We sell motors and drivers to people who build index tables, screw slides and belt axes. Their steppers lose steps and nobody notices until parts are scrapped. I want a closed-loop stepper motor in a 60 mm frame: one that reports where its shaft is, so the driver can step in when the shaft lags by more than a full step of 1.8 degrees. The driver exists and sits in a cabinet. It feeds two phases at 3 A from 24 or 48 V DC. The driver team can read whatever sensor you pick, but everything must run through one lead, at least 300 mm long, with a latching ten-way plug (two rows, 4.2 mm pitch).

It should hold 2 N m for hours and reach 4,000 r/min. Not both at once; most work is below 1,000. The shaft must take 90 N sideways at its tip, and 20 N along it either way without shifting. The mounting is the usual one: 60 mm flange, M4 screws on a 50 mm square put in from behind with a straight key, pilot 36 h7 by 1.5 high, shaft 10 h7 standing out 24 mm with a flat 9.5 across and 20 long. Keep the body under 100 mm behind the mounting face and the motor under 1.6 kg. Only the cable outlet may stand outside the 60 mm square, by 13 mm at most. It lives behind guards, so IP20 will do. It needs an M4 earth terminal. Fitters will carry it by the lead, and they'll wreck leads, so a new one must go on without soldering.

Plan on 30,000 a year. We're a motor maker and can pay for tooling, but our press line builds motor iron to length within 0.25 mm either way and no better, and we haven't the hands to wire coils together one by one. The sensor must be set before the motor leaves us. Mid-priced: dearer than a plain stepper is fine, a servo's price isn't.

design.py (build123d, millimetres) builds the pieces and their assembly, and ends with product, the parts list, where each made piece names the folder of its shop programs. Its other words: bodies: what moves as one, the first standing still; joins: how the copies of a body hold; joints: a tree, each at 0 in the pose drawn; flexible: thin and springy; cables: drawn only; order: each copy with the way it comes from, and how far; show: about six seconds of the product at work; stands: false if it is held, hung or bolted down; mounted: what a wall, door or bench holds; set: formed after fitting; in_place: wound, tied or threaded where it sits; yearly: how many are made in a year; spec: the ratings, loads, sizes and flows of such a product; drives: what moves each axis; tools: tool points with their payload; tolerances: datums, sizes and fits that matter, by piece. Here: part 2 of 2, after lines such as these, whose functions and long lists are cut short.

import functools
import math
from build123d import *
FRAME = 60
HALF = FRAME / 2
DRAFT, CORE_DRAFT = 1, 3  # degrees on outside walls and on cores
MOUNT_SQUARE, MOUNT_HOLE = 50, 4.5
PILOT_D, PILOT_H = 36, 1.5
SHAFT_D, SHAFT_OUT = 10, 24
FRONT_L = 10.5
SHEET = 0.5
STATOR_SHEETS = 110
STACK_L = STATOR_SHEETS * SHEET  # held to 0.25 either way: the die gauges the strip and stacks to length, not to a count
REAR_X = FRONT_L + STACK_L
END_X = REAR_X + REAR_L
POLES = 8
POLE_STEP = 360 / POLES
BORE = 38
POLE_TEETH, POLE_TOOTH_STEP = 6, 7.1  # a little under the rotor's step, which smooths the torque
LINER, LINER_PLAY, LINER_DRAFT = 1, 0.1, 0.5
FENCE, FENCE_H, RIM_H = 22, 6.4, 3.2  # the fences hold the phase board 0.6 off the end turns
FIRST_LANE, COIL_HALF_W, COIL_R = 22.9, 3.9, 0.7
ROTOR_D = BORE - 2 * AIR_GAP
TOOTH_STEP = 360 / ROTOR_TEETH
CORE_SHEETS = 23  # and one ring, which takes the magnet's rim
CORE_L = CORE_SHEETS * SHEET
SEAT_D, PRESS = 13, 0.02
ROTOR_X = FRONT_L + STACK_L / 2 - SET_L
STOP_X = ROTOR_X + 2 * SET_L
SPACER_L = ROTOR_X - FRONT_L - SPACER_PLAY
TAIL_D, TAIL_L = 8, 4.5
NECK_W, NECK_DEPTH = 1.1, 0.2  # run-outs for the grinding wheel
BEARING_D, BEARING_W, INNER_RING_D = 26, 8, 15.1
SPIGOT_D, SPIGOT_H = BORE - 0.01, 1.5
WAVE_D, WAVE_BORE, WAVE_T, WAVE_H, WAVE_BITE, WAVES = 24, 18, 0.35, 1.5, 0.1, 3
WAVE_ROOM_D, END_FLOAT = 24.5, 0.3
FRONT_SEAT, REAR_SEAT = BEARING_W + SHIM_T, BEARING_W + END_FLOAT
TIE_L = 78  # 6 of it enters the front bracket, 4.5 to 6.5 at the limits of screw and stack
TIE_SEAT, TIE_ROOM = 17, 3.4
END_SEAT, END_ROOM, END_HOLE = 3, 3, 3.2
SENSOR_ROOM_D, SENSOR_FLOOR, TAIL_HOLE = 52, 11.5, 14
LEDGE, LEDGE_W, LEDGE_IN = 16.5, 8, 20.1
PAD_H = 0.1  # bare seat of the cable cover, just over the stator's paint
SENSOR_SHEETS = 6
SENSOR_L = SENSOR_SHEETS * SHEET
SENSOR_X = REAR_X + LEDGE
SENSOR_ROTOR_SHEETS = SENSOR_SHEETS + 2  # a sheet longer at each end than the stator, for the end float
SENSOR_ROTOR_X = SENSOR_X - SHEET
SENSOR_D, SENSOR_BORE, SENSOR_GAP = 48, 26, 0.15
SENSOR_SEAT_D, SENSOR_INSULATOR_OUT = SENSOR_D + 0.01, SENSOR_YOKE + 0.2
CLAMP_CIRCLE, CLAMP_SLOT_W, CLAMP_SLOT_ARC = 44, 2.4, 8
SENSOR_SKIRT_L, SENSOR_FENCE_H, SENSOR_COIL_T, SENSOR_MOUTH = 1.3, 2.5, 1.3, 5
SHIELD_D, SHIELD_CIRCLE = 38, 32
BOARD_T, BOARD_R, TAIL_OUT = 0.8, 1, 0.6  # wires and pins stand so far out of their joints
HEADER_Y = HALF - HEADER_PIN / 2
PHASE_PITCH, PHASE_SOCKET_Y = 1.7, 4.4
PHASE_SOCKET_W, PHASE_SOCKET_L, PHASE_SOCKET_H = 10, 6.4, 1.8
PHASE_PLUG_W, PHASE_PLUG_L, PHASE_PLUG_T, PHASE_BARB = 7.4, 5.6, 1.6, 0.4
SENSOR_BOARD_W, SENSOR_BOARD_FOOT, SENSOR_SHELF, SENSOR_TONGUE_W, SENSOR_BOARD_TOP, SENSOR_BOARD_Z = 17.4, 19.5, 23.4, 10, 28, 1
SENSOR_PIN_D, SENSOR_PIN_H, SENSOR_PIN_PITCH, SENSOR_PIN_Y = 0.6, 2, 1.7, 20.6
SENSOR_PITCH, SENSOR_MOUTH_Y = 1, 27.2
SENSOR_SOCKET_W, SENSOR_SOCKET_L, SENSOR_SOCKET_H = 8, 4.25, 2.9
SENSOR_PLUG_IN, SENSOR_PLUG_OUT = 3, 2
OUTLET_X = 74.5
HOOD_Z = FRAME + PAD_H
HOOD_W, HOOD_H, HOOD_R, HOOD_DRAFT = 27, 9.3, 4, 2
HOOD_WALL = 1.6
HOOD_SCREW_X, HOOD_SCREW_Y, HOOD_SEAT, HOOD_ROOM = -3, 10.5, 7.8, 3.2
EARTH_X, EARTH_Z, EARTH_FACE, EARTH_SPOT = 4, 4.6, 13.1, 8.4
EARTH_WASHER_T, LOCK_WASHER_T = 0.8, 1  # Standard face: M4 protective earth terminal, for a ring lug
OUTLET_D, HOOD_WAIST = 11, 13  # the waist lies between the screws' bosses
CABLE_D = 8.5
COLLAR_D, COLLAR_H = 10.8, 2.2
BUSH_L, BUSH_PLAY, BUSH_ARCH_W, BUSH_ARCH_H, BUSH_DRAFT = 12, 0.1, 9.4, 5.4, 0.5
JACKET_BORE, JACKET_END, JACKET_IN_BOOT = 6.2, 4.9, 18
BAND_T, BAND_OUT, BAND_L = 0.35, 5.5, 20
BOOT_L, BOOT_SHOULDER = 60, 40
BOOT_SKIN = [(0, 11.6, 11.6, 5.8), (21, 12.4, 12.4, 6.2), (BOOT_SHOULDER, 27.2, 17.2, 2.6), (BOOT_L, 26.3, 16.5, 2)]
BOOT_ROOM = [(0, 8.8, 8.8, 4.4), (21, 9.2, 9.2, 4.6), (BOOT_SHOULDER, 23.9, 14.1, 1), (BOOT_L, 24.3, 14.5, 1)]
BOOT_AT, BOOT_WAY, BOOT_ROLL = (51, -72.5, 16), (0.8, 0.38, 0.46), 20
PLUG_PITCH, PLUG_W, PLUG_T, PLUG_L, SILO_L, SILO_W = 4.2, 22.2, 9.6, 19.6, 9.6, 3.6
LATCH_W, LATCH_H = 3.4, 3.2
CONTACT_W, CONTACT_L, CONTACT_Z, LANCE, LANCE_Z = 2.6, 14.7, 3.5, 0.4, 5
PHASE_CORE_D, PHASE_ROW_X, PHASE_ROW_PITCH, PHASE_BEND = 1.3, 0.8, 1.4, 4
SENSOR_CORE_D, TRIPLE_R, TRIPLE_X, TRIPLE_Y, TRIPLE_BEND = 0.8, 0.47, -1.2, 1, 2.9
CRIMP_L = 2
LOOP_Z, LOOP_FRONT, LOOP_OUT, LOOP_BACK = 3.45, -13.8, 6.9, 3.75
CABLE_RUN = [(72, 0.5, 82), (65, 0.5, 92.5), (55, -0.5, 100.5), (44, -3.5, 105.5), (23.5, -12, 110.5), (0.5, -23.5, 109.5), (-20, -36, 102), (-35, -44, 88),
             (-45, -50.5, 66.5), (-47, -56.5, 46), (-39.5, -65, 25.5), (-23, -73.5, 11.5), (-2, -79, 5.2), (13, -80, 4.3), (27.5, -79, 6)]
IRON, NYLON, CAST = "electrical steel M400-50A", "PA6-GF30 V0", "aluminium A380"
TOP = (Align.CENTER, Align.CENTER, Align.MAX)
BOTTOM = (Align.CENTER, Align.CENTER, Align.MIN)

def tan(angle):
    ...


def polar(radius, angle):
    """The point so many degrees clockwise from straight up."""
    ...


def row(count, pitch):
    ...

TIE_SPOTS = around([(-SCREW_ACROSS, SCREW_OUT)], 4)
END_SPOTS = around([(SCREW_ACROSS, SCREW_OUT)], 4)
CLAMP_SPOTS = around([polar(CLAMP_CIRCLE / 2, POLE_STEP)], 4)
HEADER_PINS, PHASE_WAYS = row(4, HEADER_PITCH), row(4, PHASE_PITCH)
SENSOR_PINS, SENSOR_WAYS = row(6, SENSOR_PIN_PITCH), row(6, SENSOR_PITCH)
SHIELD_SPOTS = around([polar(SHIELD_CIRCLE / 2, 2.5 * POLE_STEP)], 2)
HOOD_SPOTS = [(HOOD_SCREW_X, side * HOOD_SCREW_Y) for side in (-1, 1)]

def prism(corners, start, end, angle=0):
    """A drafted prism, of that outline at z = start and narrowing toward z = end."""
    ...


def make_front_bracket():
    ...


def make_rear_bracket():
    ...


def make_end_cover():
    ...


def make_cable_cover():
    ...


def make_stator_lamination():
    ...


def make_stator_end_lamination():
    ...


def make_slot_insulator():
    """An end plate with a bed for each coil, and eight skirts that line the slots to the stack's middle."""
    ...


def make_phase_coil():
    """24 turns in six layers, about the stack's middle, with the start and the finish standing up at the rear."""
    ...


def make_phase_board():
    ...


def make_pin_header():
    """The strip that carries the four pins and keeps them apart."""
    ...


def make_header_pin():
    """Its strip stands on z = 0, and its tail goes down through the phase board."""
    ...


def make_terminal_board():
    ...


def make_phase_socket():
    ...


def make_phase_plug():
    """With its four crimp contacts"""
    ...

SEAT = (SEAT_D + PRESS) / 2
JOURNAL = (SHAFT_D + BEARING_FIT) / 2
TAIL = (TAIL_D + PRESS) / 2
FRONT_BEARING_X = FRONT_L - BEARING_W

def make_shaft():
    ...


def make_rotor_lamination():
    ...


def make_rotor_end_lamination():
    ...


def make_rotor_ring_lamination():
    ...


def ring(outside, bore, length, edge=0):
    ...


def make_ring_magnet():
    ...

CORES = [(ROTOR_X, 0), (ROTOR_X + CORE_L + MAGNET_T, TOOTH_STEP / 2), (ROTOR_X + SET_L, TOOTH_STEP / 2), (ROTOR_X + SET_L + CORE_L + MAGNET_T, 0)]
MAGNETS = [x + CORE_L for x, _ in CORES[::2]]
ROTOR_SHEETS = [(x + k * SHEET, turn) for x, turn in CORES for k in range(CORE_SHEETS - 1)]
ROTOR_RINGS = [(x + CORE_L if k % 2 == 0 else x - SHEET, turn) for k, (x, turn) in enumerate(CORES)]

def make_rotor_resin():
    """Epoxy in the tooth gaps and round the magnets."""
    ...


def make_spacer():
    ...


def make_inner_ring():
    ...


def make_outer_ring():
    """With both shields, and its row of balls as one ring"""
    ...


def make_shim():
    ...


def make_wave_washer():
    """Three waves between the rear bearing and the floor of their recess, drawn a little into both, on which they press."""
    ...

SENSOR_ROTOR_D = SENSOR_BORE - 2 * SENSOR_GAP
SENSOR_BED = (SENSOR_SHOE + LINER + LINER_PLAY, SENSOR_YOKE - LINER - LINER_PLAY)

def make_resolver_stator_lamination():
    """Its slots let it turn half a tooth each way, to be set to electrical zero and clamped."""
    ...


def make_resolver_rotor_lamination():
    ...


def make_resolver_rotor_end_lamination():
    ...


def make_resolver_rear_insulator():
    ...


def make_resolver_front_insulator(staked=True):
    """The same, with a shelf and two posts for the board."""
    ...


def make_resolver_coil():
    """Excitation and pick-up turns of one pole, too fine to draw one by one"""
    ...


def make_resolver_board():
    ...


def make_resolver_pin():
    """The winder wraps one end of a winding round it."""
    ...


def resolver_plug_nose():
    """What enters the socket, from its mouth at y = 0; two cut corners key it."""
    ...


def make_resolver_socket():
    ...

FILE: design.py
def make_resolver_plug():
    """With its six crimp contacts"""
    with BuildPart() as plug:
        with Locations((0, 0, SENSOR_SOCKET_H / 2)):
            Box(SENSOR_SOCKET_W, SENSOR_PLUG_OUT, SENSOR_SOCKET_H - 0.2, align=(Align.CENTER, Align.MIN, Align.CENTER))
        add(resolver_plug_nose())
        with BuildSketch(Plane.XZ.offset(-SENSOR_PLUG_OUT)), Locations([(x, SENSOR_SOCKET_H / 2) for x in SENSOR_WAYS]):
            Circle(SENSOR_CORE_D / 2 + 0.02)
        extrude(amount=CRIMP_L, mode=Mode.SUBTRACT)
    return plug.part


def make_shield():
    with BuildPart() as shield:
        add(ring(SHIELD_D, TAIL_HOLE, SHEET))
        with Locations(*SHIELD_SPOTS):
            Hole(CLAMP_SLOT_W / 2)
    return shield.part


# ---------------------------------------------------------------- cable ends

JACKET_END_Z = HOOD_Z + JACKET_END


def make_bush():
    """Moulded onto the jacket, to which it fuses; y runs up from the rear bracket's pad.

    A pull brings its block against the cover's roof, a push its legs onto the pad, and a twist its flats against the cover's waist.
    """
    top = HOOD_H - HOOD_WALL - BUSH_PLAY
    foot = HOOD_WAIST / 2 + HOOD_H * tan(CORE_DRAFT) - 2 * BUSH_PLAY
    half = [(foot - top * tan(CORE_DRAFT), top, 0.5), (foot, 0, 0), (BUSH_ARCH_W / 2, 0, 0), (BUSH_ARCH_W / 2, BUSH_ARCH_H, 0.8)]
    with BuildPart() as bush:
        for end in (-BUSH_L / 2, BUSH_L / 2):
            add(prism([*half, *[(-x, y, r) for x, y, r in reversed(half)]], 0, end, BUSH_DRAFT))
        with BuildSketch(Plane.XZ.offset(-HOOD_H - COLLAR_H)):
            Circle(COLLAR_D / 2)
        extrude(amount=COLLAR_H + HOOD_WALL + 1)
        fillet(bush.faces().sort_by(Axis.Y)[-1].edges(), 0.4)
        Cylinder(CABLE_D / 2, 3 * HOOD_H, rotation=(90, 0, 0), mode=Mode.SUBTRACT)
    return bush.part


@functools.cache
def cable_path():
    """The cable's middle, from its end in the cover to its end in the boot."""
    collar, band = (OUTLET_X, 0, HOOD_Z + HOOD_H + COLLAR_H + 0.5), at(BOOT_PLACE, 0, 0, -BAND_OUT - 0.5)
    with BuildLine() as path:
        Line((OUTLET_X, 0, JACKET_END_Z), collar)
        Spline(collar, *CABLE_RUN, band, tangents=[(0, 0, 1), BOOT_WAY], tangent_scalars=(1, 1))
        Line(band, at(BOOT_PLACE, 0, 0, JACKET_IN_BOOT))
    return path.wire()


def make_cable():
    """The jacket; the ten cores run through it. The foil round the resolver's six is too thin to draw"""
    with BuildPart() as cable:
        with BuildSketch(Plane((OUTLET_X, 0, JACKET_END_Z))):
            Circle(CABLE_D / 2)
            Circle(JACKET_BORE / 2, mode=Mode.SUBTRACT)
        sweep(path=cable_path())
    return cable.part


def make_band():
    return ring(CABLE_D + 2 * BAND_T, CABLE_D - 0.04, BAND_L)


def boot_body(rows):
    """A smooth body through rows (z, width, thickness, corner radius), with the bends between them eased."""
    def sizes(z):
        (z0, *a), (z1, *b) = next(pair for pair in zip(rows, rows[1:]) if z <= pair[1][0] or pair[1] == rows[-1])
        return Vector(a) + (Vector(b) - Vector(a)) * ((z - z0) / (z1 - z0))

    with BuildPart() as body:
        for z in range(0, BOOT_L + 1, 2):
            width, thickness, radius = (sizes(z - 2) + sizes(z) + sizes(z + 2)) / 3
            with BuildSketch(Plane.XY.offset(z)):
                RectangleRounded(width, thickness, min(radius, thickness / 2 - 0.03))
        loft()
    return body.part


@functools.cache
def boot_room():
    return boot_body(BOOT_ROOM)


def make_boot():
    with BuildPart() as boot:
        add(boot_body(BOOT_SKIN))
        add(boot_room(), mode=Mode.SUBTRACT)
        fillet(boot.faces().sort_by(Axis.Z)[-1].edges(), 0.45)  # the rounded lip leads the mating housing in
    return boot.part


CAVITIES = [((k - 2) * PLUG_PITCH, row * PLUG_PITCH / 2) for row in (-1, 1) for k in range(5)]


def make_plug_housing():
    body = PLUG_L - SILO_L
    with BuildPart() as housing:
        Box(PLUG_W, PLUG_T, body, align=BOTTOM)
        fillet(housing.edges().filter_by(Axis.Z), 1)
        with BuildSketch(Plane.XY.offset(body)) as silos:
            with Locations(*CAVITIES):
                Rectangle(SILO_W, SILO_W)
            # every other silo has two cut corners, so that the plug goes in one way only
            chamfer([v for v in silos.vertices() for x, y in CAVITIES[::2] if abs(v.X - x) < SILO_W * 0.55 and abs(v.Y - y + SILO_W / 2) < 0.01], 0.7)
        extrude(amount=SILO_L)
        with BuildSketch(Plane.YZ):
            with Locations((PLUG_T / 2, 0)):
                Polygon((0, 6), (2.2, 6), (2.2, 1), (LATCH_H, 1), (LATCH_H, 15), (2.4, 15), (1.2, 13.2), (2.2, 13.2), (2.2, 7.5), (0, 7.5), align=None)
        extrude(amount=LATCH_W / 2, both=True)
        with Locations(*CAVITIES):
            Box(CONTACT_W + 0.1, CONTACT_W + 0.1, CONTACT_Z + CONTACT_L, align=BOTTOM, mode=Mode.SUBTRACT)
            Box(1.8, 1.8, PLUG_L, align=BOTTOM, mode=Mode.SUBTRACT)
            with Locations((0, 0, CONTACT_Z + LANCE_Z - 0.05)):
                Box(CONTACT_W + 2 * LANCE + 0.1, 1.2, 1.5, align=BOTTOM, mode=Mode.SUBTRACT)
    return housing.part


def make_contact():
    with BuildPart() as contact:
        Cylinder(1.1, 5, align=BOTTOM)
        Cylinder(PHASE_CORE_D / 2, 4, align=BOTTOM, mode=Mode.SUBTRACT)
        with BuildSketch(Plane.XY.offset(5)):
            Rectangle(CONTACT_W, CONTACT_W)
        extrude(amount=CONTACT_L - 5)
        # two lances, which spring out behind a shoulder in the housing
        with BuildSketch(Plane.XZ), Locations((0, LANCE_Z)):
            Polygon((-CONTACT_W / 2 - LANCE, 0), (CONTACT_W / 2 + LANCE, 0), (CONTACT_W / 2, 1.3), (-CONTACT_W / 2, 1.3), align=None)
        extrude(amount=0.5, both=True)
        with Locations((0, 0, CONTACT_L)):
            Box(1.1, 1.1, 8, align=TOP, mode=Mode.SUBTRACT)
    return contact.part


# ---------------------------------------------------------------- screws

PAN_HEADS = {2: (4, 1.6), 2.5: (5, 2.1), 3: (5.6, 2.4), 4: (7, 2.6)}


def make_screw(thread, length, slot=0):
    across, high = PAN_HEADS[thread]
    with BuildPart() as screw:
        Cylinder(across / 2, high, align=BOTTOM)
        fillet(screw.edges().sort_by(Axis.Z)[-1], high * 0.55)
        Cylinder(thread / 2, length, align=TOP)
        chamfer(screw.edges().sort_by(Axis.Z)[0], thread * 0.12)
        for plane in (Plane.XZ, Plane.YZ):
            with BuildSketch(plane):
                Polygon((-across * 0.3, high), (-across * 0.08, high * 0.3), (across * 0.08, high * 0.3), (across * 0.3, high), align=None)
            extrude(amount=thread * 0.11, both=True, mode=Mode.SUBTRACT)
        if slot:
            with Locations((0, 0, high)):
                Box(slot, across, high / 2, align=TOP, mode=Mode.SUBTRACT)
    return screw.part


def make_lock_washer():
    with BuildPart() as washer:
        add(ring(7, 4.1, LOCK_WASHER_T))
        Box(4, 0.4, LOCK_WASHER_T, align=(Align.MIN, Align.CENTER, Align.MIN), mode=Mode.SUBTRACT)
    return washer.part


def make_earth_washer():
    return ring(8, 4.3, EARTH_WASHER_T)


# ---------------------------------------------------------------- places

def on_axis(x, turn=0, spot=(0, 0)):
    """A place along the shaft, turned about it and then moved across it."""
    return Location(Plane.YZ.shift_origin((0, 0, HALF)).offset(x)) * Rot(0, 0, turn) * Pos(*spot)


FLIP = Rot(0, 180, 0)
HOOD_PLACE = Pos(OUTLET_X, 0, HOOD_Z)
EARTH_PLACE = HOOD_PLACE * Location((EARTH_X, -EARTH_FACE, EARTH_Z), (90, 0, 0))
BOOT_PLACE = Location(Plane(BOOT_AT, Vector(BOOT_WAY).cross(Vector(0, 0, 1)), BOOT_WAY)) * Rot(0, 0, BOOT_ROLL)
PLUG_PLACE = BOOT_PLACE * Location((0, LATCH_H / 2, BOOT_L - PLUG_L - 0.2), 180)
COIL_PLACES = [on_axis(FRONT_L + STACK_L / 2, -k * POLE_STEP, (0, FIRST_LANE)) for k in range(POLES)]
SENSOR_COIL_PLACES = [on_axis(SENSOR_X + SENSOR_L / 2, -k * POLE_STEP, (0, sum(SENSOR_BED) / 2)) for k in range(POLES)]
PHASE_BOARD_PLACE = on_axis(REAR_X + FENCE_H)
HEADER_PLACE = PHASE_BOARD_PLACE * FLIP * Pos(0, HEADER_Y)
TERMINAL_PLACE = Location((REAR_X, 0, FRAME), 90)
PHASE_SOCKET_PLACE = TERMINAL_PLACE * Pos(0, PHASE_SOCKET_Y, BOARD_T)
SENSOR_BOARD_PLACE = on_axis(SENSOR_X - SENSOR_BOARD_Z) * FLIP
SENSOR_SOCKET_PLACE = SENSOR_BOARD_PLACE * Pos(0, SENSOR_MOUTH_Y, BOARD_T)


# ---------------------------------------------------------------- wiring

def at(place, *point):
    return tuple((place * Pos(*point)).position)


def way(place, *direction):
    return tuple(Vector(at(place, *direction)) - place.position)


def lead(d, finish, points, first, last):
    """A cable on the frame through these points, leaving the first and reaching the last in the given ways."""
    spots = [Vector(p) for p in points]
    ways = [Vector(first), *((b - a).normalized() + (c - b).normalized() for a, b, c in zip(spots, spots[1:], spots[2:])), Vector(last)]
    return {"d": d, "finish": finish, "through": [["frame", [round(v, 2) for v in p], [round(v, 3) for v in w.normalized()]] for p, w in zip(spots, ways)]}


def resolver_wires():
    """The three windings run round from pole to pole as one bundle, and start and end at the top pole, under their pins"""
    top = -SENSOR_L / 2 - LINER - SENSOR_COIL_T
    wires = []
    for here, there in zip(SENSOR_COIL_PLACES, [*SENSOR_COIL_PLACES[1:], SENSOR_COIL_PLACES[0]]):
        wires.append(lead(0.3, "copper", [at(here, 2, 0, top), at(there, -2, 0, top)], way(here, 1, 0, -0.1), way(there, 1, 0, 0.1)))
    for x in SENSOR_PINS:
        start = Vector(at(SENSOR_COIL_PLACES[0], -x / 2, 0, top))
        fence = Vector(at(SENSOR_BOARD_PLACE, 0.7 * x, SENSOR_BED[1], SENSOR_FENCE_H - SENSOR_BOARD_Z + 0.1))
        pin = Vector(at(SENSOR_BOARD_PLACE, x, SENSOR_PIN_Y - SENSOR_PIN_D / 2, BOARD_T + SENSOR_PIN_H / 2))
        wires.append(lead(0.1, "copper", [start, fence, pin], fence - start, pin - fence))
    return wires


def beside(path, steps, across, behind):
    """Points that keep their place in a bundle which follows the path; it starts upright, with across along y."""
    side, points = Vector(0, 1, 0), []
    behind *= (path % 0).Z
    for k in range(steps + 1):
        ahead = path % (k / steps)
        side = (side - ahead * side.dot(ahead)).normalized()
        points.append(path @ (k / steps) + side * across + side.cross(ahead) * behind)
    return points


def in_cover(corners, radius):
    """A path down out of the jacket and on round these corners, which are in the cable cover's coordinates."""
    start = (*corners[0][:2], HOOD_H - HOOD_WALL)
    with BuildLine() as path:
        FilletPolyline(*[at(HOOD_PLACE, *corner) for corner in (start, *corners)], radius=radius)
    return path.wire()


def core(d, colour, free_end, across, behind, cavity):
    """A core from its contact in the motor, through the jacket, into its contact in the plug. across and behind place it in the jacket."""
    far_end = [at(PLUG_PLACE, *CAVITIES[cavity], z) for z in (-1, CONTACT_Z + 4)]
    return lead(d, f"{colour} plastic", [*reversed(free_end), *beside(cable_path(), 40, across, behind)[1:], *far_end], Vector(free_end[-2]) - Vector(free_end[-1]), BOOT_WAY)


def phase_core(colour, across, lane, cavity):
    """It bends forward under the bush, to the plug in the cover's nose."""
    mouth, crimp = (Vector(at(PHASE_SOCKET_PLACE, lane, depth - PHASE_SOCKET_L / 2, PHASE_SOCKET_H - PHASE_PLUG_T / 2)) for depth in (0, CRIMP_L))
    path = in_cover([(x, across, mouth.Z - HOOD_Z) for x in (PHASE_ROW_X, -BUSH_L / 3)], PHASE_BEND)
    return core(PHASE_CORE_D, colour, [*beside(path, 12, 0, 0), mouth, crimp], across, PHASE_ROW_X, cavity)


def sensor_core(colour, lane, angle, cavity):
    """Its triple loops through the nose, comes back under the bush and goes down the hatch. angle places it in the triple."""
    side = math.copysign(1, lane)
    mouth, crimp = (Vector(at(SENSOR_SOCKET_PLACE, -lane, SENSOR_PLUG_OUT - depth, SENSOR_SOCKET_H / 2)) for depth in (0, CRIMP_L))
    x, z = mouth.X - OUTLET_X, mouth.Z - HOOD_Z
    turn = LOOP_FRONT + 1.6 * TRIPLE_BEND
    plan = [(TRIPLE_X, TRIPLE_Y), (LOOP_FRONT, TRIPLE_Y), (LOOP_FRONT, LOOP_OUT), (turn, LOOP_OUT), (turn + 2, LOOP_BACK), (x, LOOP_BACK)]
    across, behind = polar(TRIPLE_R, side * angle)
    points = beside(in_cover([*[(u, side * v, LOOP_Z) for u, v in plan], (x, side * 1.5 * SENSOR_PITCH, z)], TRIPLE_BEND), 48, across, behind)
    return core(SENSOR_CORE_D, colour, [*points[:-3], mouth, crimp], side * TRIPLE_Y + across, TRIPLE_X + behind, cavity)


# Colour and cavity in the plug: the two ends of phase A, then of phase B, at one end of it
PHASE_CORES = [("black", 6), ("green", 5), ("red", 0), ("blue", 1)]
# Colour, angle in its triple and cavity: excitation and its return, the screen's drain in a sleeve; sine, the common return, cosine
SENSOR_CORES = [("white", 330, 7), ("brown", 210, 9), ("grey", 90, 8), ("orange", 90, 3), ("yellow", 210, 4), ("purple", 330, 2)]

if __name__ == "__main__":
    stator_lamination, rotor_lamination, rotor_ring = make_stator_lamination(), make_rotor_lamination(), make_rotor_ring_lamination()
    sensor_stator, sensor_rotor, sensor_coil = make_resolver_stator_lamination(), make_resolver_rotor_lamination(), make_resolver_coil()
    rotor_end, insulator, sensor_pin = make_rotor_end_lamination(), make_slot_insulator(), make_resolver_pin()
    phase_coil, magnet, contact, header_pin = make_phase_coil(), make_ring_magnet(), make_contact(), make_header_pin()
    inner_ring, outer_ring = make_inner_ring(), make_outer_ring()
    tie_screw, end_screw, hood_screw = make_screw(3, TIE_L), make_screw(2.5, 8), make_screw(2.5, 12)
    clamp_screw, shield_screw = make_screw(2, 6), make_screw(2, 4)
    assembly = Compound(children=[
        on_axis(0) * make_front_bracket(),  # Front bracket-1
        *[on_axis(FRONT_L + k * SHEET) * stator_lamination for k in range(STATOR_SHEETS - 1)],  # Stator lamination
        on_axis(REAR_X - SHEET) * make_stator_end_lamination(),  # Stator end lamination-1
        on_axis(FRONT_L) * FLIP * insulator,  # Slot insulator-1
        on_axis(REAR_X) * insulator,  # Slot insulator-2
        *[place * phase_coil for place in COIL_PLACES],  # Phase coil
        PHASE_BOARD_PLACE * make_phase_board(),  # Phase board-1
        HEADER_PLACE * make_pin_header(),  # Pin header-1
        *[HEADER_PLACE * Pos(x, 0) * header_pin for x in HEADER_PINS],  # Header pin
        TERMINAL_PLACE * make_terminal_board(),  # Terminal board-1
        PHASE_SOCKET_PLACE * make_phase_socket(),  # Phase socket-1
        PHASE_SOCKET_PLACE * make_phase_plug(),  # Phase plug-1
        on_axis(0) * make_shaft(),  # Shaft-1
        *[on_axis(x, turn) * rotor_lamination for x, turn in ROTOR_SHEETS],  # Rotor lamination
        *[on_axis(x + CORE_L - SHEET, turn) * rotor_end for x, turn in CORES],  # Rotor end lamination
        *[on_axis(x, turn) * rotor_ring for x, turn in ROTOR_RINGS],  # Rotor ring lamination
        *[on_axis(x) * magnet for x in MAGNETS],  # Ring magnet
        on_axis(ROTOR_X) * make_rotor_resin(),  # Rotor resin-1
        on_axis(ROTOR_X - SPACER_L) * make_spacer(),  # Spacer-1
        *[on_axis(x) * inner_ring for x in (FRONT_BEARING_X, REAR_X)],  # Bearing inner ring
        *[on_axis(x) * outer_ring for x in (FRONT_BEARING_X, REAR_X)],  # Bearing outer ring
        on_axis(FRONT_L - FRONT_SEAT) * make_shim(),  # Bearing shim-1
        on_axis(REAR_X + BEARING_W) * make_wave_washer(),  # Wave washer-1
        on_axis(REAR_X) * make_rear_bracket(),  # Rear bracket-1
        *[on_axis(REAR_X + TIE_SEAT, 0, spot) * tie_screw for spot in TIE_SPOTS],  # Tie screw
        on_axis(REAR_X + SENSOR_FLOOR) * make_shield(),  # Magnetic shield-1
        *[on_axis(REAR_X + SENSOR_FLOOR + SHEET, 0, spot) * shield_screw for spot in SHIELD_SPOTS],  # Shield screw, thread lock
        *[on_axis(SENSOR_ROTOR_X + k * SHEET) * sensor_rotor for k in range(SENSOR_ROTOR_SHEETS - 1)],  # Resolver rotor lamination
        on_axis(SENSOR_ROTOR_X + (SENSOR_ROTOR_SHEETS - 1) * SHEET) * make_resolver_rotor_end_lamination(),  # Resolver rotor end lamination-1
        *[on_axis(SENSOR_X + k * SHEET) * sensor_stator for k in range(SENSOR_SHEETS)],  # Resolver stator lamination
        on_axis(SENSOR_X) * FLIP * make_resolver_front_insulator(),  # Resolver front insulator-1
        on_axis(SENSOR_X + SENSOR_L) * make_resolver_rear_insulator(),  # Resolver rear insulator-1
        *[place * sensor_coil for place in SENSOR_COIL_PLACES],  # Resolver coil
        SENSOR_BOARD_PLACE * make_resolver_board(),  # Resolver board-1
        *[SENSOR_BOARD_PLACE * Pos(x, SENSOR_PIN_Y) * sensor_pin for x in SENSOR_PINS],  # Resolver pin
        SENSOR_SOCKET_PLACE * make_resolver_socket(),  # Resolver socket-1
        SENSOR_SOCKET_PLACE * make_resolver_plug(),  # Resolver plug-1
        *[on_axis(SENSOR_X + SENSOR_L, 0, spot) * clamp_screw for spot in CLAMP_SPOTS],  # Resolver screw, thread lock
        on_axis(END_X) * make_end_cover(),  # End cover-1
        *[on_axis(END_X + END_SEAT, 0, spot) * end_screw for spot in END_SPOTS],  # End cover screw, thread lock
        HOOD_PLACE * make_cable_cover(),  # Cable cover-1
        *[HOOD_PLACE * Location((x, y, HOOD_SEAT), 55) * hood_screw for x, y in HOOD_SPOTS],  # Cable cover screw, thread lock
        EARTH_PLACE * make_earth_washer(),  # Earth washer-1
        EARTH_PLACE * Pos(0, 0, EARTH_WASHER_T) * make_lock_washer(),  # Earth lock washer-1
        EARTH_PLACE * Pos(0, 0, EARTH_WASHER_T + LOCK_WASHER_T) * make_screw(4, 8, slot=1),  # Earth screw-1
        on_axis(OUTLET_X, 0, (0, HALF + PAD_H)) * make_bush(),  # Cable bush-1
        Location() * make_cable(),  # Motor cable-1
        BOOT_PLACE * Pos(0, 0, -BAND_OUT) * make_band(),  # Band-1
        BOOT_PLACE * make_boot(),  # Boot-1
        PLUG_PLACE * make_plug_housing(),  # Plug housing-1
        *[PLUG_PLACE * Pos(x, y, CONTACT_Z) * contact for x, y in CAVITIES],  # Plug contact
    ])


def copies(piece, count):
    return [f"{piece}-{k + 1}" for k in range(count)]


def one_by_one(names, way=(1, 0, 0), travel=10):
    return [{"put": [name], "from": list(way), "travel": travel} for name in names]


def together(names, way=(1, 0, 0), travel=10):
    return {"put": list(names), "from": list(way), "travel": travel}


def stacked(group, sheets):
    """Sheets that the die presses into one stack."""
    return {"group": group, "steps": [{"put": [sheets[0]]}, *one_by_one(sheets[1:], travel=2)]}


def chain(names, join):
    return [[a, b, join] for a, b in zip(names, names[1:])]


STACK = [*copies("Stator lamination", STATOR_SHEETS - 1), "Stator end lamination-1"]
CORE_STACKS = [[*copies("Rotor lamination", len(ROTOR_SHEETS))[k * (CORE_SHEETS - 1):(k + 1) * (CORE_SHEETS - 1)], end]
               for k, end in enumerate(copies("Rotor end lamination", len(CORES)))]
NORTH_1, SOUTH_1, SOUTH_2, NORTH_2 = CORE_STACKS
CORE_COPIES = [sheet for stack in CORE_STACKS for sheet in stack]
ON_SEAT = CORE_COPIES[:-math.ceil(NECK_W / SHEET)]  # the last sheets lie over the neck, and hang on their pegs
RINGS, MAGNET_COPIES = copies("Rotor ring lamination", 4), copies("Ring magnet", 2)
PACK = ["@north 1", RINGS[0], MAGNET_COPIES[0], RINGS[1], "@south 1", "@south 2", RINGS[2], MAGNET_COPIES[1], RINGS[3], "@north 2"]
SENSOR_STACK = copies("Resolver stator lamination", SENSOR_SHEETS)
SENSOR_ROTOR = [*copies("Resolver rotor lamination", SENSOR_ROTOR_SHEETS - 1), "Resolver rotor end lamination-1"]
SENSOR_PIN_COPIES = copies("Resolver pin", len(SENSOR_PINS))
HEADER, HEADER_PIN_COPIES = "pin header 1 x 4, pitch 2, 4 A, tails cropped", copies("Header pin", len(HEADER_PINS))
CONTACTS = copies("Plug contact", len(CAVITIES))
FRONT, UP, NEAR = (-1, 0, 0), (0, 0, 1), (0, -1, 0)
PLUG_WAY = way(BOOT_PLACE, 0, 0, 1)

product = {
    "name": "Closed-loop stepper motor, 60 mm frame, with resolver",
    "yearly": 30000,
    "pieces": {
        "Front bracket": {"folder": "front_bracket", "material": CAST, "finish": "aluminium"},  # its machined face is bare and its rim painted grey, like the rear bracket
        # Only the outside of the finished stack is painted
        "Stator lamination": {"folder": "stator_lamination", "material": IRON, "finish": "#15181a paint"},
        "Stator end lamination": {"folder": "stator_end_lamination", "material": IRON, "finish": "#15181a paint"},
        "Slot insulator": {"folder": "slot_insulator", "material": NYLON, "finish": "white plastic"},
        # Only the wire is bought: the maker winds this coil, and the resolver's, onto the poles, and varnishes them with their ends
        "Phase coil": {"bought": "enamelled copper wire 0.7, class B, 24 turns, 0.15 ohm, 3 A", "material": "copper", "finish": "copper", "grams": 11.7},
        "Phase board": {"folder": "phase_board", "material": "FR4", "finish": "green plastic"},
        "Pin header": {"bought": HEADER, "material": "nylon PA6T", "finish": "black plastic"},
        "Header pin": {"bought": HEADER, "material": "brass", "finish": "tin"},
        "Terminal board": {"folder": "terminal_board", "material": "FR4", "finish": "green plastic"},
        "Phase socket": {"bought": "Hirose DF65-4P-1.7V socket, 4 ways, 4 A", "material": "LCP", "finish": "black plastic", "grams": 0.1},
        "Phase plug": {"bought": "Hirose DF65-4S-1.7C plug with crimp contacts for AWG 22, 4 A, keyed and latching", "material": "PBT", "finish": "white plastic", "grams": 0.2},
        "Shaft": {"folder": "shaft", "material": "stainless steel 303", "finish": "stainless steel"},
        "Rotor lamination": {"folder": "rotor_lamination", "material": IRON, "finish": "steel"},
        "Rotor end lamination": {"folder": "rotor_end_lamination", "material": IRON, "finish": "steel"},
        "Rotor ring lamination": {"folder": "rotor_ring_lamination", "material": IRON, "finish": "steel"},
        "Ring magnet": {"bought": "NdFeB ring magnet N38SH 33 x 13.5 x 2, axial", "material": "neodymium magnet", "finish": "nickel", "grams": 11},
        "Rotor resin": {"bought": "epoxy potting resin, class F", "material": "epoxy resin", "finish": "#3aa58f plastic", "grams": 4},
        "Spacer": {"folder": "spacer", "material": NYLON, "finish": "black plastic"},
        "Bearing inner ring": {"bought": "BEARING 6000"},
        "Bearing outer ring": {"bought": "BEARING 6000"},
        "Bearing shim": {"bought": "DIN 988 shim ring 19 x 26 x 0.5, selected to fit from 0.1 to 1.2", "material": "steel", "finish": "steel", "grams": 0.9},
        "Wave washer": {"bought": "bearing preload wave washer 18 x 24 x 0.35, free height 1.9, 40 N at 1.5", "material": "spring steel", "finish": "blackened steel", "grams": 0.5, "flexible": True},
        "Rear bracket": {"folder": "rear_bracket", "material": CAST, "finish": "#92958c paint"},
        "Tie screw": {"bought": f"JIS B 1111 M3x{TIE_L} pan head screw, yellow zinc, thread lock", "material": "steel", "finish": "brass", "grams": 4.4,
                      "threads": [{"male": True, "d": 3, "pitch": 0.5, "from": [0, 0, 20 - TIE_L], "to": [0, 0, -TIE_L]}]},
        "Magnetic shield": {"folder": "magnetic_shield", "material": "galvanised steel DX51D", "finish": "zinc steel"},
        "Shield screw, thread lock": {"bought": "ISO7045 M2x4"},
        "Resolver rotor lamination": {"folder": "resolver_rotor_lamination", "material": IRON, "finish": "steel"},
        "Resolver rotor end lamination": {"folder": "resolver_rotor_end_lamination", "material": IRON, "finish": "steel"},
        "Resolver stator lamination": {"folder": "resolver_stator_lamination", "material": IRON, "finish": "steel"},
        "Resolver front insulator": {"folder": "resolver_front_insulator", "material": NYLON, "finish": "white plastic", "set": True},
        "Resolver rear insulator": {"folder": "resolver_rear_insulator", "material": NYLON, "finish": "white plastic"},
        "Resolver coil": {"bought": "enamelled copper wire 0.1, 60 turns of excitation and 80 of pick-up", "material": "copper", "finish": "copper", "grams": 0.3},
        "Resolver board": {"folder": "resolver_board", "material": "FR4", "finish": "green plastic"},
        "Resolver pin": {"bought": "terminal pin 0.6 x 2.8, tinned", "material": "brass", "finish": "tin"},
        "Resolver socket": {"bought": "JST SM06B-SRSS-TB socket, 6 ways, 1 A", "material": "nylon PA9T", "finish": "white plastic", "grams": 0.1},
        "Resolver plug": {"bought": "JST SHR-06V-S-B plug with crimp contacts for AWG 28, keyed", "material": "PBT", "finish": "white plastic", "grams": 0.1},
        "Resolver screw, thread lock": {"bought": "ISO7045 M2x6"},
        "End cover": {"folder": "end_cover", "material": CAST, "finish": "#1d2023 paint"},
        "End cover screw, thread lock": {"bought": "ISO7045 M2.5x8"},
        "Cable cover": {"folder": "cable_cover", "material": CAST, "finish": "#1d2023 paint"},
        "Cable cover screw, thread lock": {"bought": "ISO7045 M2.5x12"},
        "Earth washer": {"bought": "JIS B 1256 M4 small washer 4.3 x 8 x 0.8, captive", "material": "steel", "finish": "nickel", "grams": 0.2},
        "Earth lock washer": {"bought": "JIS B 1251 M4 spring lock washer, captive", "material": "spring steel", "finish": "nickel", "grams": 0.2},
        "Earth screw": {"bought": "JIS B 1188 M4x8 pan head screw, cross recess and slot", "material": "steel", "finish": "nickel", "grams": 1.4,
                        "threads": [{"male": True, "d": 4, "pitch": 0.7, "from": [0, 0, 0], "to": [0, 0, -8]}]},
        "Cable bush": {"folder": "cable_bush", "material": "PVC", "finish": "#1d2023 plastic"},  # the jacket's compound, for 105 C
        "Motor cable": {"bought": "PVC cable 8.5, AWM 600 V 105 C, 4 x AWG 22, and 5 x AWG 28 twisted in a foil screen with drain wire, 345 long", "material": "PVC",
                        "finish": "#25282b rubber", "grams": 32, "flexible": True},
        "Band": {"bought": "heat-shrink sleeve 12/6 x 20", "material": "polyolefin", "finish": "#25282b rubber", "grams": 0.2},
        "Boot": {"folder": "boot", "material": "PVC", "finish": "#07090c plastic", "flexible": True},
        "Plug housing": {"bought": "Molex Mini-Fit Jr. 5557-10R plug housing, 10 ways, keyed and latching", "material": "nylon PA66", "finish": "white plastic", "grams": 2.3},
        "Plug contact": {"bought": "Molex 5556T2 crimp contact for AWG 22 to 28, 4 A", "material": "brass", "finish": "tin", "grams": 0.13},
    },
    "bodies": {
        "frame": ["Front bracket-1"],
        "rotor": ["Shaft-1", *CORE_COPIES, *RINGS, *MAGNET_COPIES, "Rotor resin-1", "Spacer-1", *copies("Bearing inner ring", 2), *SENSOR_ROTOR],
    },

    "joins": [
        *chain(STACK, "glue"),  # the pegs wedge each sheet into the next, and the winding's varnish bonds them
        *[[name, "Phase board-1", "solder"] for name in (*copies("Phase coil", POLES), *HEADER_PIN_COPIES)],
        *[[name, "Terminal board-1", "solder"] for name in (*HEADER_PIN_COPIES, "Phase socket-1")], ["Phase plug-1", "Phase socket-1", "snap"],
        *[join for stack in (*CORE_STACKS, SENSOR_ROTOR) for join in chain(stack, "press")],  # pegs in pits
        *[[name, "Shaft-1", "press"] for name in (*ON_SEAT, *SENSOR_ROTOR, *copies("Bearing inner ring", 2))],
        ["Spacer-1", NORTH_1[0], "glue"],
        *[[name, sheet, "glue"] for name, sheet in zip(RINGS, (NORTH_1[-1], SOUTH_1[0], SOUTH_2[-1], NORTH_2[0]))],
        ["Ring magnet-1", NORTH_1[-1], "glue"], ["Ring magnet-2", SOUTH_2[-1], "glue"],
        ["Rotor resin-1", RINGS[0], "glue"],
        *chain(SENSOR_STACK, "glue"),  # bonding varnish
        ["Resolver front insulator-1", "Resolver board-1", "stake"],
        *[[name, "Resolver board-1", "solder"] for name in (*SENSOR_PIN_COPIES, "Resolver socket-1")], ["Resolver plug-1", "Resolver socket-1", "press"],
        ["Cable bush-1", "Motor cable-1", "overmould"],
        # The band is shrunk on. The boot grips it by friction, and a hand slides it back to reach the plug's latch
        ["Band-1", "Motor cable-1", "press"], ["Boot-1", "Band-1", "press"],
        *[[name, "Plug housing-1", "snap"] for name in CONTACTS],
    ],
    "joints": [{"name": "shaft", "type": "hinge", "on": "frame", "moves": "rotor", "at": [0, 0, HALF], "axis": [1, 0, 0]}],
    # As on a stepper's data sheet, 2 N m is the holding torque at 3 A, which it gives without end, and 4000 r/min the top speed; they don't come
    # together. On 48 V the torque falls from about 300 r/min, to 0.8 N m at 1000 and 0.2 at 4000. All eight coils and both magnets make it
    "drives": [{"joint": "shaft", "by": ["Phase coil-1", "Ring magnet-1"], "rated": 2, "peak": 2, "speed": 24000, "brake": False}],
    "tools": [{"on": "Shaft-1", "at": [-SHAFT_OUT, 0, HALF], "payload_kg": 9}],
    # Supply: the driver, in a cabinet of its own, chops 24 or 48 V DC; its stop circuit cuts that supply. There is no brake.
    # Phases A and B: 0.6 ohm and 3 A each, by four cores of AWG 22 (5 A) and contacts of 4 A, to the phase socket, and on by terminal board and
    # pin header to the phase board, whose tracks link each phase's four coils; every second one of them is wound the other way round.
    # Resolver: 5 V at 10 kHz, 50 mA, from the driver, and sine, cosine and their common return back to it, by five cores of AWG 28 to the resolver socket.
    # Screen: its drain takes the plug's tenth way and is earthed at the driver only; in the motor it ends on the guard plane of the resolver board.
    # Protective earth: the M4 screw in the cable cover, through its bare foot to the rear bracket.
    "cables": [
        *[phase_core(colour, across, lane, cavity) for (colour, cavity), across, lane in zip(PHASE_CORES, row(4, PHASE_ROW_PITCH), PHASE_WAYS)],
        *[sensor_core(colour, lane, angle, cavity) for (colour, angle, cavity), lane in zip(SENSOR_CORES, SENSOR_WAYS)],
        *resolver_wires(),
    ],
    "order": [
        {"put": ["Front bracket-1"]}, together(["Bearing shim-1"], travel=12),
        {"group": "terminal", "steps": [{"put": ["Terminal board-1"]}, together(["Phase socket-1"], UP, 3), together(["Pin header-1", *HEADER_PIN_COPIES], travel=5)]},
        {"group": "boards", "steps": [{"put": ["Phase board-1"]}, together(["@terminal"], FRONT, 5)]},
        {"group": "stator", "steps": [
            {"put": [STACK[0]]}, *one_by_one(STACK[1:], travel=2),
            together(["Slot insulator-1"], FRONT, 30), together(["Slot insulator-2"], travel=30),
            {"put": copies("Phase coil", POLES), "in_place": "wound"},
            together(["@boards"], travel=20)]},  # the coils' ends are soldered on the phase board's open rear face
        together(["@stator"]),
        *[stacked(group, sheets) for group, sheets in zip(("north 1", "south 1", "south 2", "north 2"), CORE_STACKS)],
        {"group": "rear", "steps": [
            {"put": ["Rear bracket-1"]}, together(["Magnetic shield-1"]), together(copies("Shield screw, thread lock", 2), travel=15),
            together(["Wave washer-1"], FRONT, 15)]},  # grease keeps the washer in its recess
        stacked("resolver rotor", SENSOR_ROTOR),
        {"group": "rotor", "steps": [
            # Each honed core is pressed toward the collar through a splined sleeve, which sets its teeth and those of its ring
            {"put": ["Shaft-1"]}, *one_by_one(PACK[::-1], FRONT, 90), together(["Spacer-1"], FRONT, 40),
            {"put": ["Rotor resin-1"], "in_place": "poured"},  # once cured, the rotor is ground true to its journals
            together(["Bearing inner ring-1", "Bearing outer ring-1"], FRONT, 40), together(["Bearing inner ring-2", "Bearing outer ring-2"], travel=25),
            # The shaft stands with its tip on the anvil while the resolver's rotor is pressed on, so no ball takes the force; the rear bracket is then captive
            together(["@rear"], travel=25), together(["@resolver rotor"], travel=6)]},
        together(["@rotor"], travel=100),  # not yet magnetised, and led between centres, of which the front one reaches through the bracket
        together(copies("Tie screw", 4), travel=80),  # the rotor is then magnetised inside the shut motor
        {"group": "pins", "steps": [{"put": ["Resolver board-1"]}, together(["Resolver socket-1"], FRONT, 3), together(SENSOR_PIN_COPIES, FRONT, 3)]},
        {"group": "resolver", "steps": [
            {"put": [SENSOR_STACK[0]]}, *one_by_one(SENSOR_STACK[1:], travel=2),
            together(["Resolver front insulator-1"], FRONT, 5), together(["Resolver rear insulator-1"], travel=5), together(["@pins"], FRONT, 5),
            {"put": copies("Resolver coil", POLES), "in_place": "wound"}]},
        # With the cable plugged in and one phase holding the rotor, a pin spanner turns the resolver's stator to electrical zero; only then are its
        # screws driven. It is drawn in the middle of that range
        together(["@resolver"]),
        # Both plugs hang on the cable's cores, and are pushed down while the cover is slid up the cable
        together(["Resolver plug-1"], UP, 8), together(["Phase plug-1"], UP, 5),
        together(copies("Resolver screw, thread lock", 4), travel=15),
        {"group": "outlet", "steps": [{"put": ["Motor cable-1"]}, together(["Cable bush-1"], (0, 0, -1), 8), together(["Cable cover-1"], UP, 12)]},
        together(["@outlet"], UP), together(copies("Cable cover screw, thread lock", 2), UP, 15),
        together(["End cover-1"]), together(copies("End cover screw, thread lock", 4), travel=12),
        *one_by_one(["Earth washer-1", "Earth lock washer-1", "Earth screw-1"], NEAR),  # they come as one, the washers captive
        # Band and boot are threaded on first; the contacts are crimped and loaded, and the boot slides up over the plug
        together(["Band-1"], PLUG_WAY, 25),
        {"group": "plug", "steps": [{"put": ["Plug housing-1"]}, together(CONTACTS, [-v for v in PLUG_WAY], 20)]},
        together(["Boot-1"], PLUG_WAY, 20), together(["@plug"], PLUG_WAY, 25),
    ],
    "show": [{"move": {"shaft": 90}, "seconds": 0.8}, {"move": {"shaft": 180}, "seconds": 0.8}, {"move": {"shaft": 900}, "seconds": 2.2, "steady": True},
             {"move": {"shaft": 0}, "seconds": 2.2}],
    "stands": False,
    "mounted": ["Front bracket-1"],
    "spec": {"grams": 1400, "volts": 48, "watts": 90, "ip": 20, "rpm": 4000, "mates": [["Front bracket-1", f"holes {MOUNT_SQUARE}"]],
             "loads": [{"on": "Shaft-1", "newtons": 90, "way": [0, 0, -1], "at": [-SHAFT_OUT, 0, HALF]}, {"joint": "shaft", "newton_metres": 2}]},
    # The air gap hangs on each bracket's spigot and bearing seat, which are turned in one holding, and on the stator's bore, honed straight to 0.01.
    # The resolver's seat is turned in a second holding, by the spigot in soft jaws, which run out 0.02; its band is twice that.
    # At all limits the rotor stands 0.046 off centre in its gap of 0.075, and the resolver's 0.08 in 0.15.
    "tolerances": {
        "Front bracket": {"general": "ISO 2768-mK", "datums": [[0, HALF - 1, FRONT_L], [SPIGOT_D / 2, 0, FRONT_L + SPIGOT_H / 2]],
                          "features": [{"at": [BEARING_D / 2, 0, FRONT_L - BEARING_W / 2], "size": "H6", "position": 0.015, "ra": 0.8},
                                       {"at": [SPIGOT_D / 2, 0, FRONT_L + SPIGOT_H / 2], "size": "js6"},
                                       {"at": [BEARING_D / 2 - 0.6, 0, FRONT_L - FRONT_SEAT], "place": 0.05},
                                       {"at": [PILOT_D / 2, 0, -PILOT_H / 2], "size": "h7", "position": 0.075}]},
        "Rear bracket": {"general": "ISO 2768-mK", "datums": [[0, 1 - HALF, 0], [SPIGOT_D / 2, 0, -SPIGOT_H / 2]],
                         "features": [{"at": [BEARING_D / 2, 0, BEARING_W / 2], "size": "H6", "position": 0.015, "ra": 0.8},
                                      {"at": [SPIGOT_D / 2, 0, -SPIGOT_H / 2], "size": "js6"},
                                      {"at": [(BEARING_D + WAVE_ROOM_D) / 4, 0, REAR_SEAT], "place": 0.03},
                                      {"at": [WAVE_BORE / 2, 0, BEARING_W + WAVE_H], "place": 0.03},
                                      {"at": [*polar(LEDGE_IN + 0.4, POLE_STEP), LEDGE], "place": 0.05},
                                      {"at": [*polar(SENSOR_SEAT_D / 2, POLE_STEP), LEDGE + SENSOR_L / 2], "size": "H7", "position": 0.04}]},
        **{name: {"general": "ISO 2768-mK", "features": [{"at": [*polar(BORE / 2, POLE_TOOTH_STEP / 2), SHEET / 2], "size": "H6"}]}
           for name in ("Stator lamination", "Stator end lamination")},
        **{name: {"general": "ISO 2768-mK", "datums": [[0, bore / 2 + 1, 0], [bore / 2, 0, SHEET / 2]],
                  "features": [{"at": [bore / 2, 0, SHEET / 2], "size": "js6"}, {"at": [*polar(outside / 2, TOOTH_STEP / 2), SHEET / 2], "size": "h6", "position": 0.01}]}
           for name, bore, outside in (("Rotor lamination", SEAT_D, ROTOR_D), ("Rotor end lamination", SEAT_D, ROTOR_D),
                                       ("Resolver rotor lamination", TAIL_D, SENSOR_ROTOR_D), ("Resolver rotor end lamination", TAIL_D, SENSOR_ROTOR_D))},
        "Resolver stator lamination": {"general": "ISO 2768-mK", "datums": [[0, SENSOR_D / 2 - 1, 0], [0, SENSOR_D / 2, SHEET / 2]],
                                       "features": [{"at": [0, SENSOR_D / 2, SHEET / 2], "size": "h6"},
                                                    {"at": [*polar(SENSOR_BORE / 2, TOOTH_STEP / 2), SHEET / 2], "size": "H7", "position": 0.01}]},
        "Shaft": {"general": "ISO 2768-mK", "datums": [[0, JOURNAL, FRONT_L - BEARING_W / 2], [0, JOURNAL, REAR_X + BEARING_W / 2]],
                  "features": [{"at": [0, JOURNAL, FRONT_L - BEARING_W / 2], "size": "js5", "ra": 0.4}, {"at": [0, JOURNAL, REAR_X + BEARING_W / 2], "size": "js5", "ra": 0.4},
                               {"at": [0, SEAT, FRONT_L + STACK_L / 2], "size": "js6", "position": 0.01},
                               {"at": [0, TAIL, SENSOR_X + SENSOR_L / 2], "size": "js6", "position": 0.01},
                               {"at": [0, SHAFT_D / 2, -SHAFT_OUT / 2], "size": "h7", "position": 0.025},
                               *[{"at": [0, radius, x], "place": 0.05} for radius, x in ((JOURNAL + 0.5, FRONT_L), (SEAT + 0.2, STOP_X), (JOURNAL + 0.5, REAR_X), (TAIL + 0.4, SENSOR_ROTOR_X))]]},
    },
}
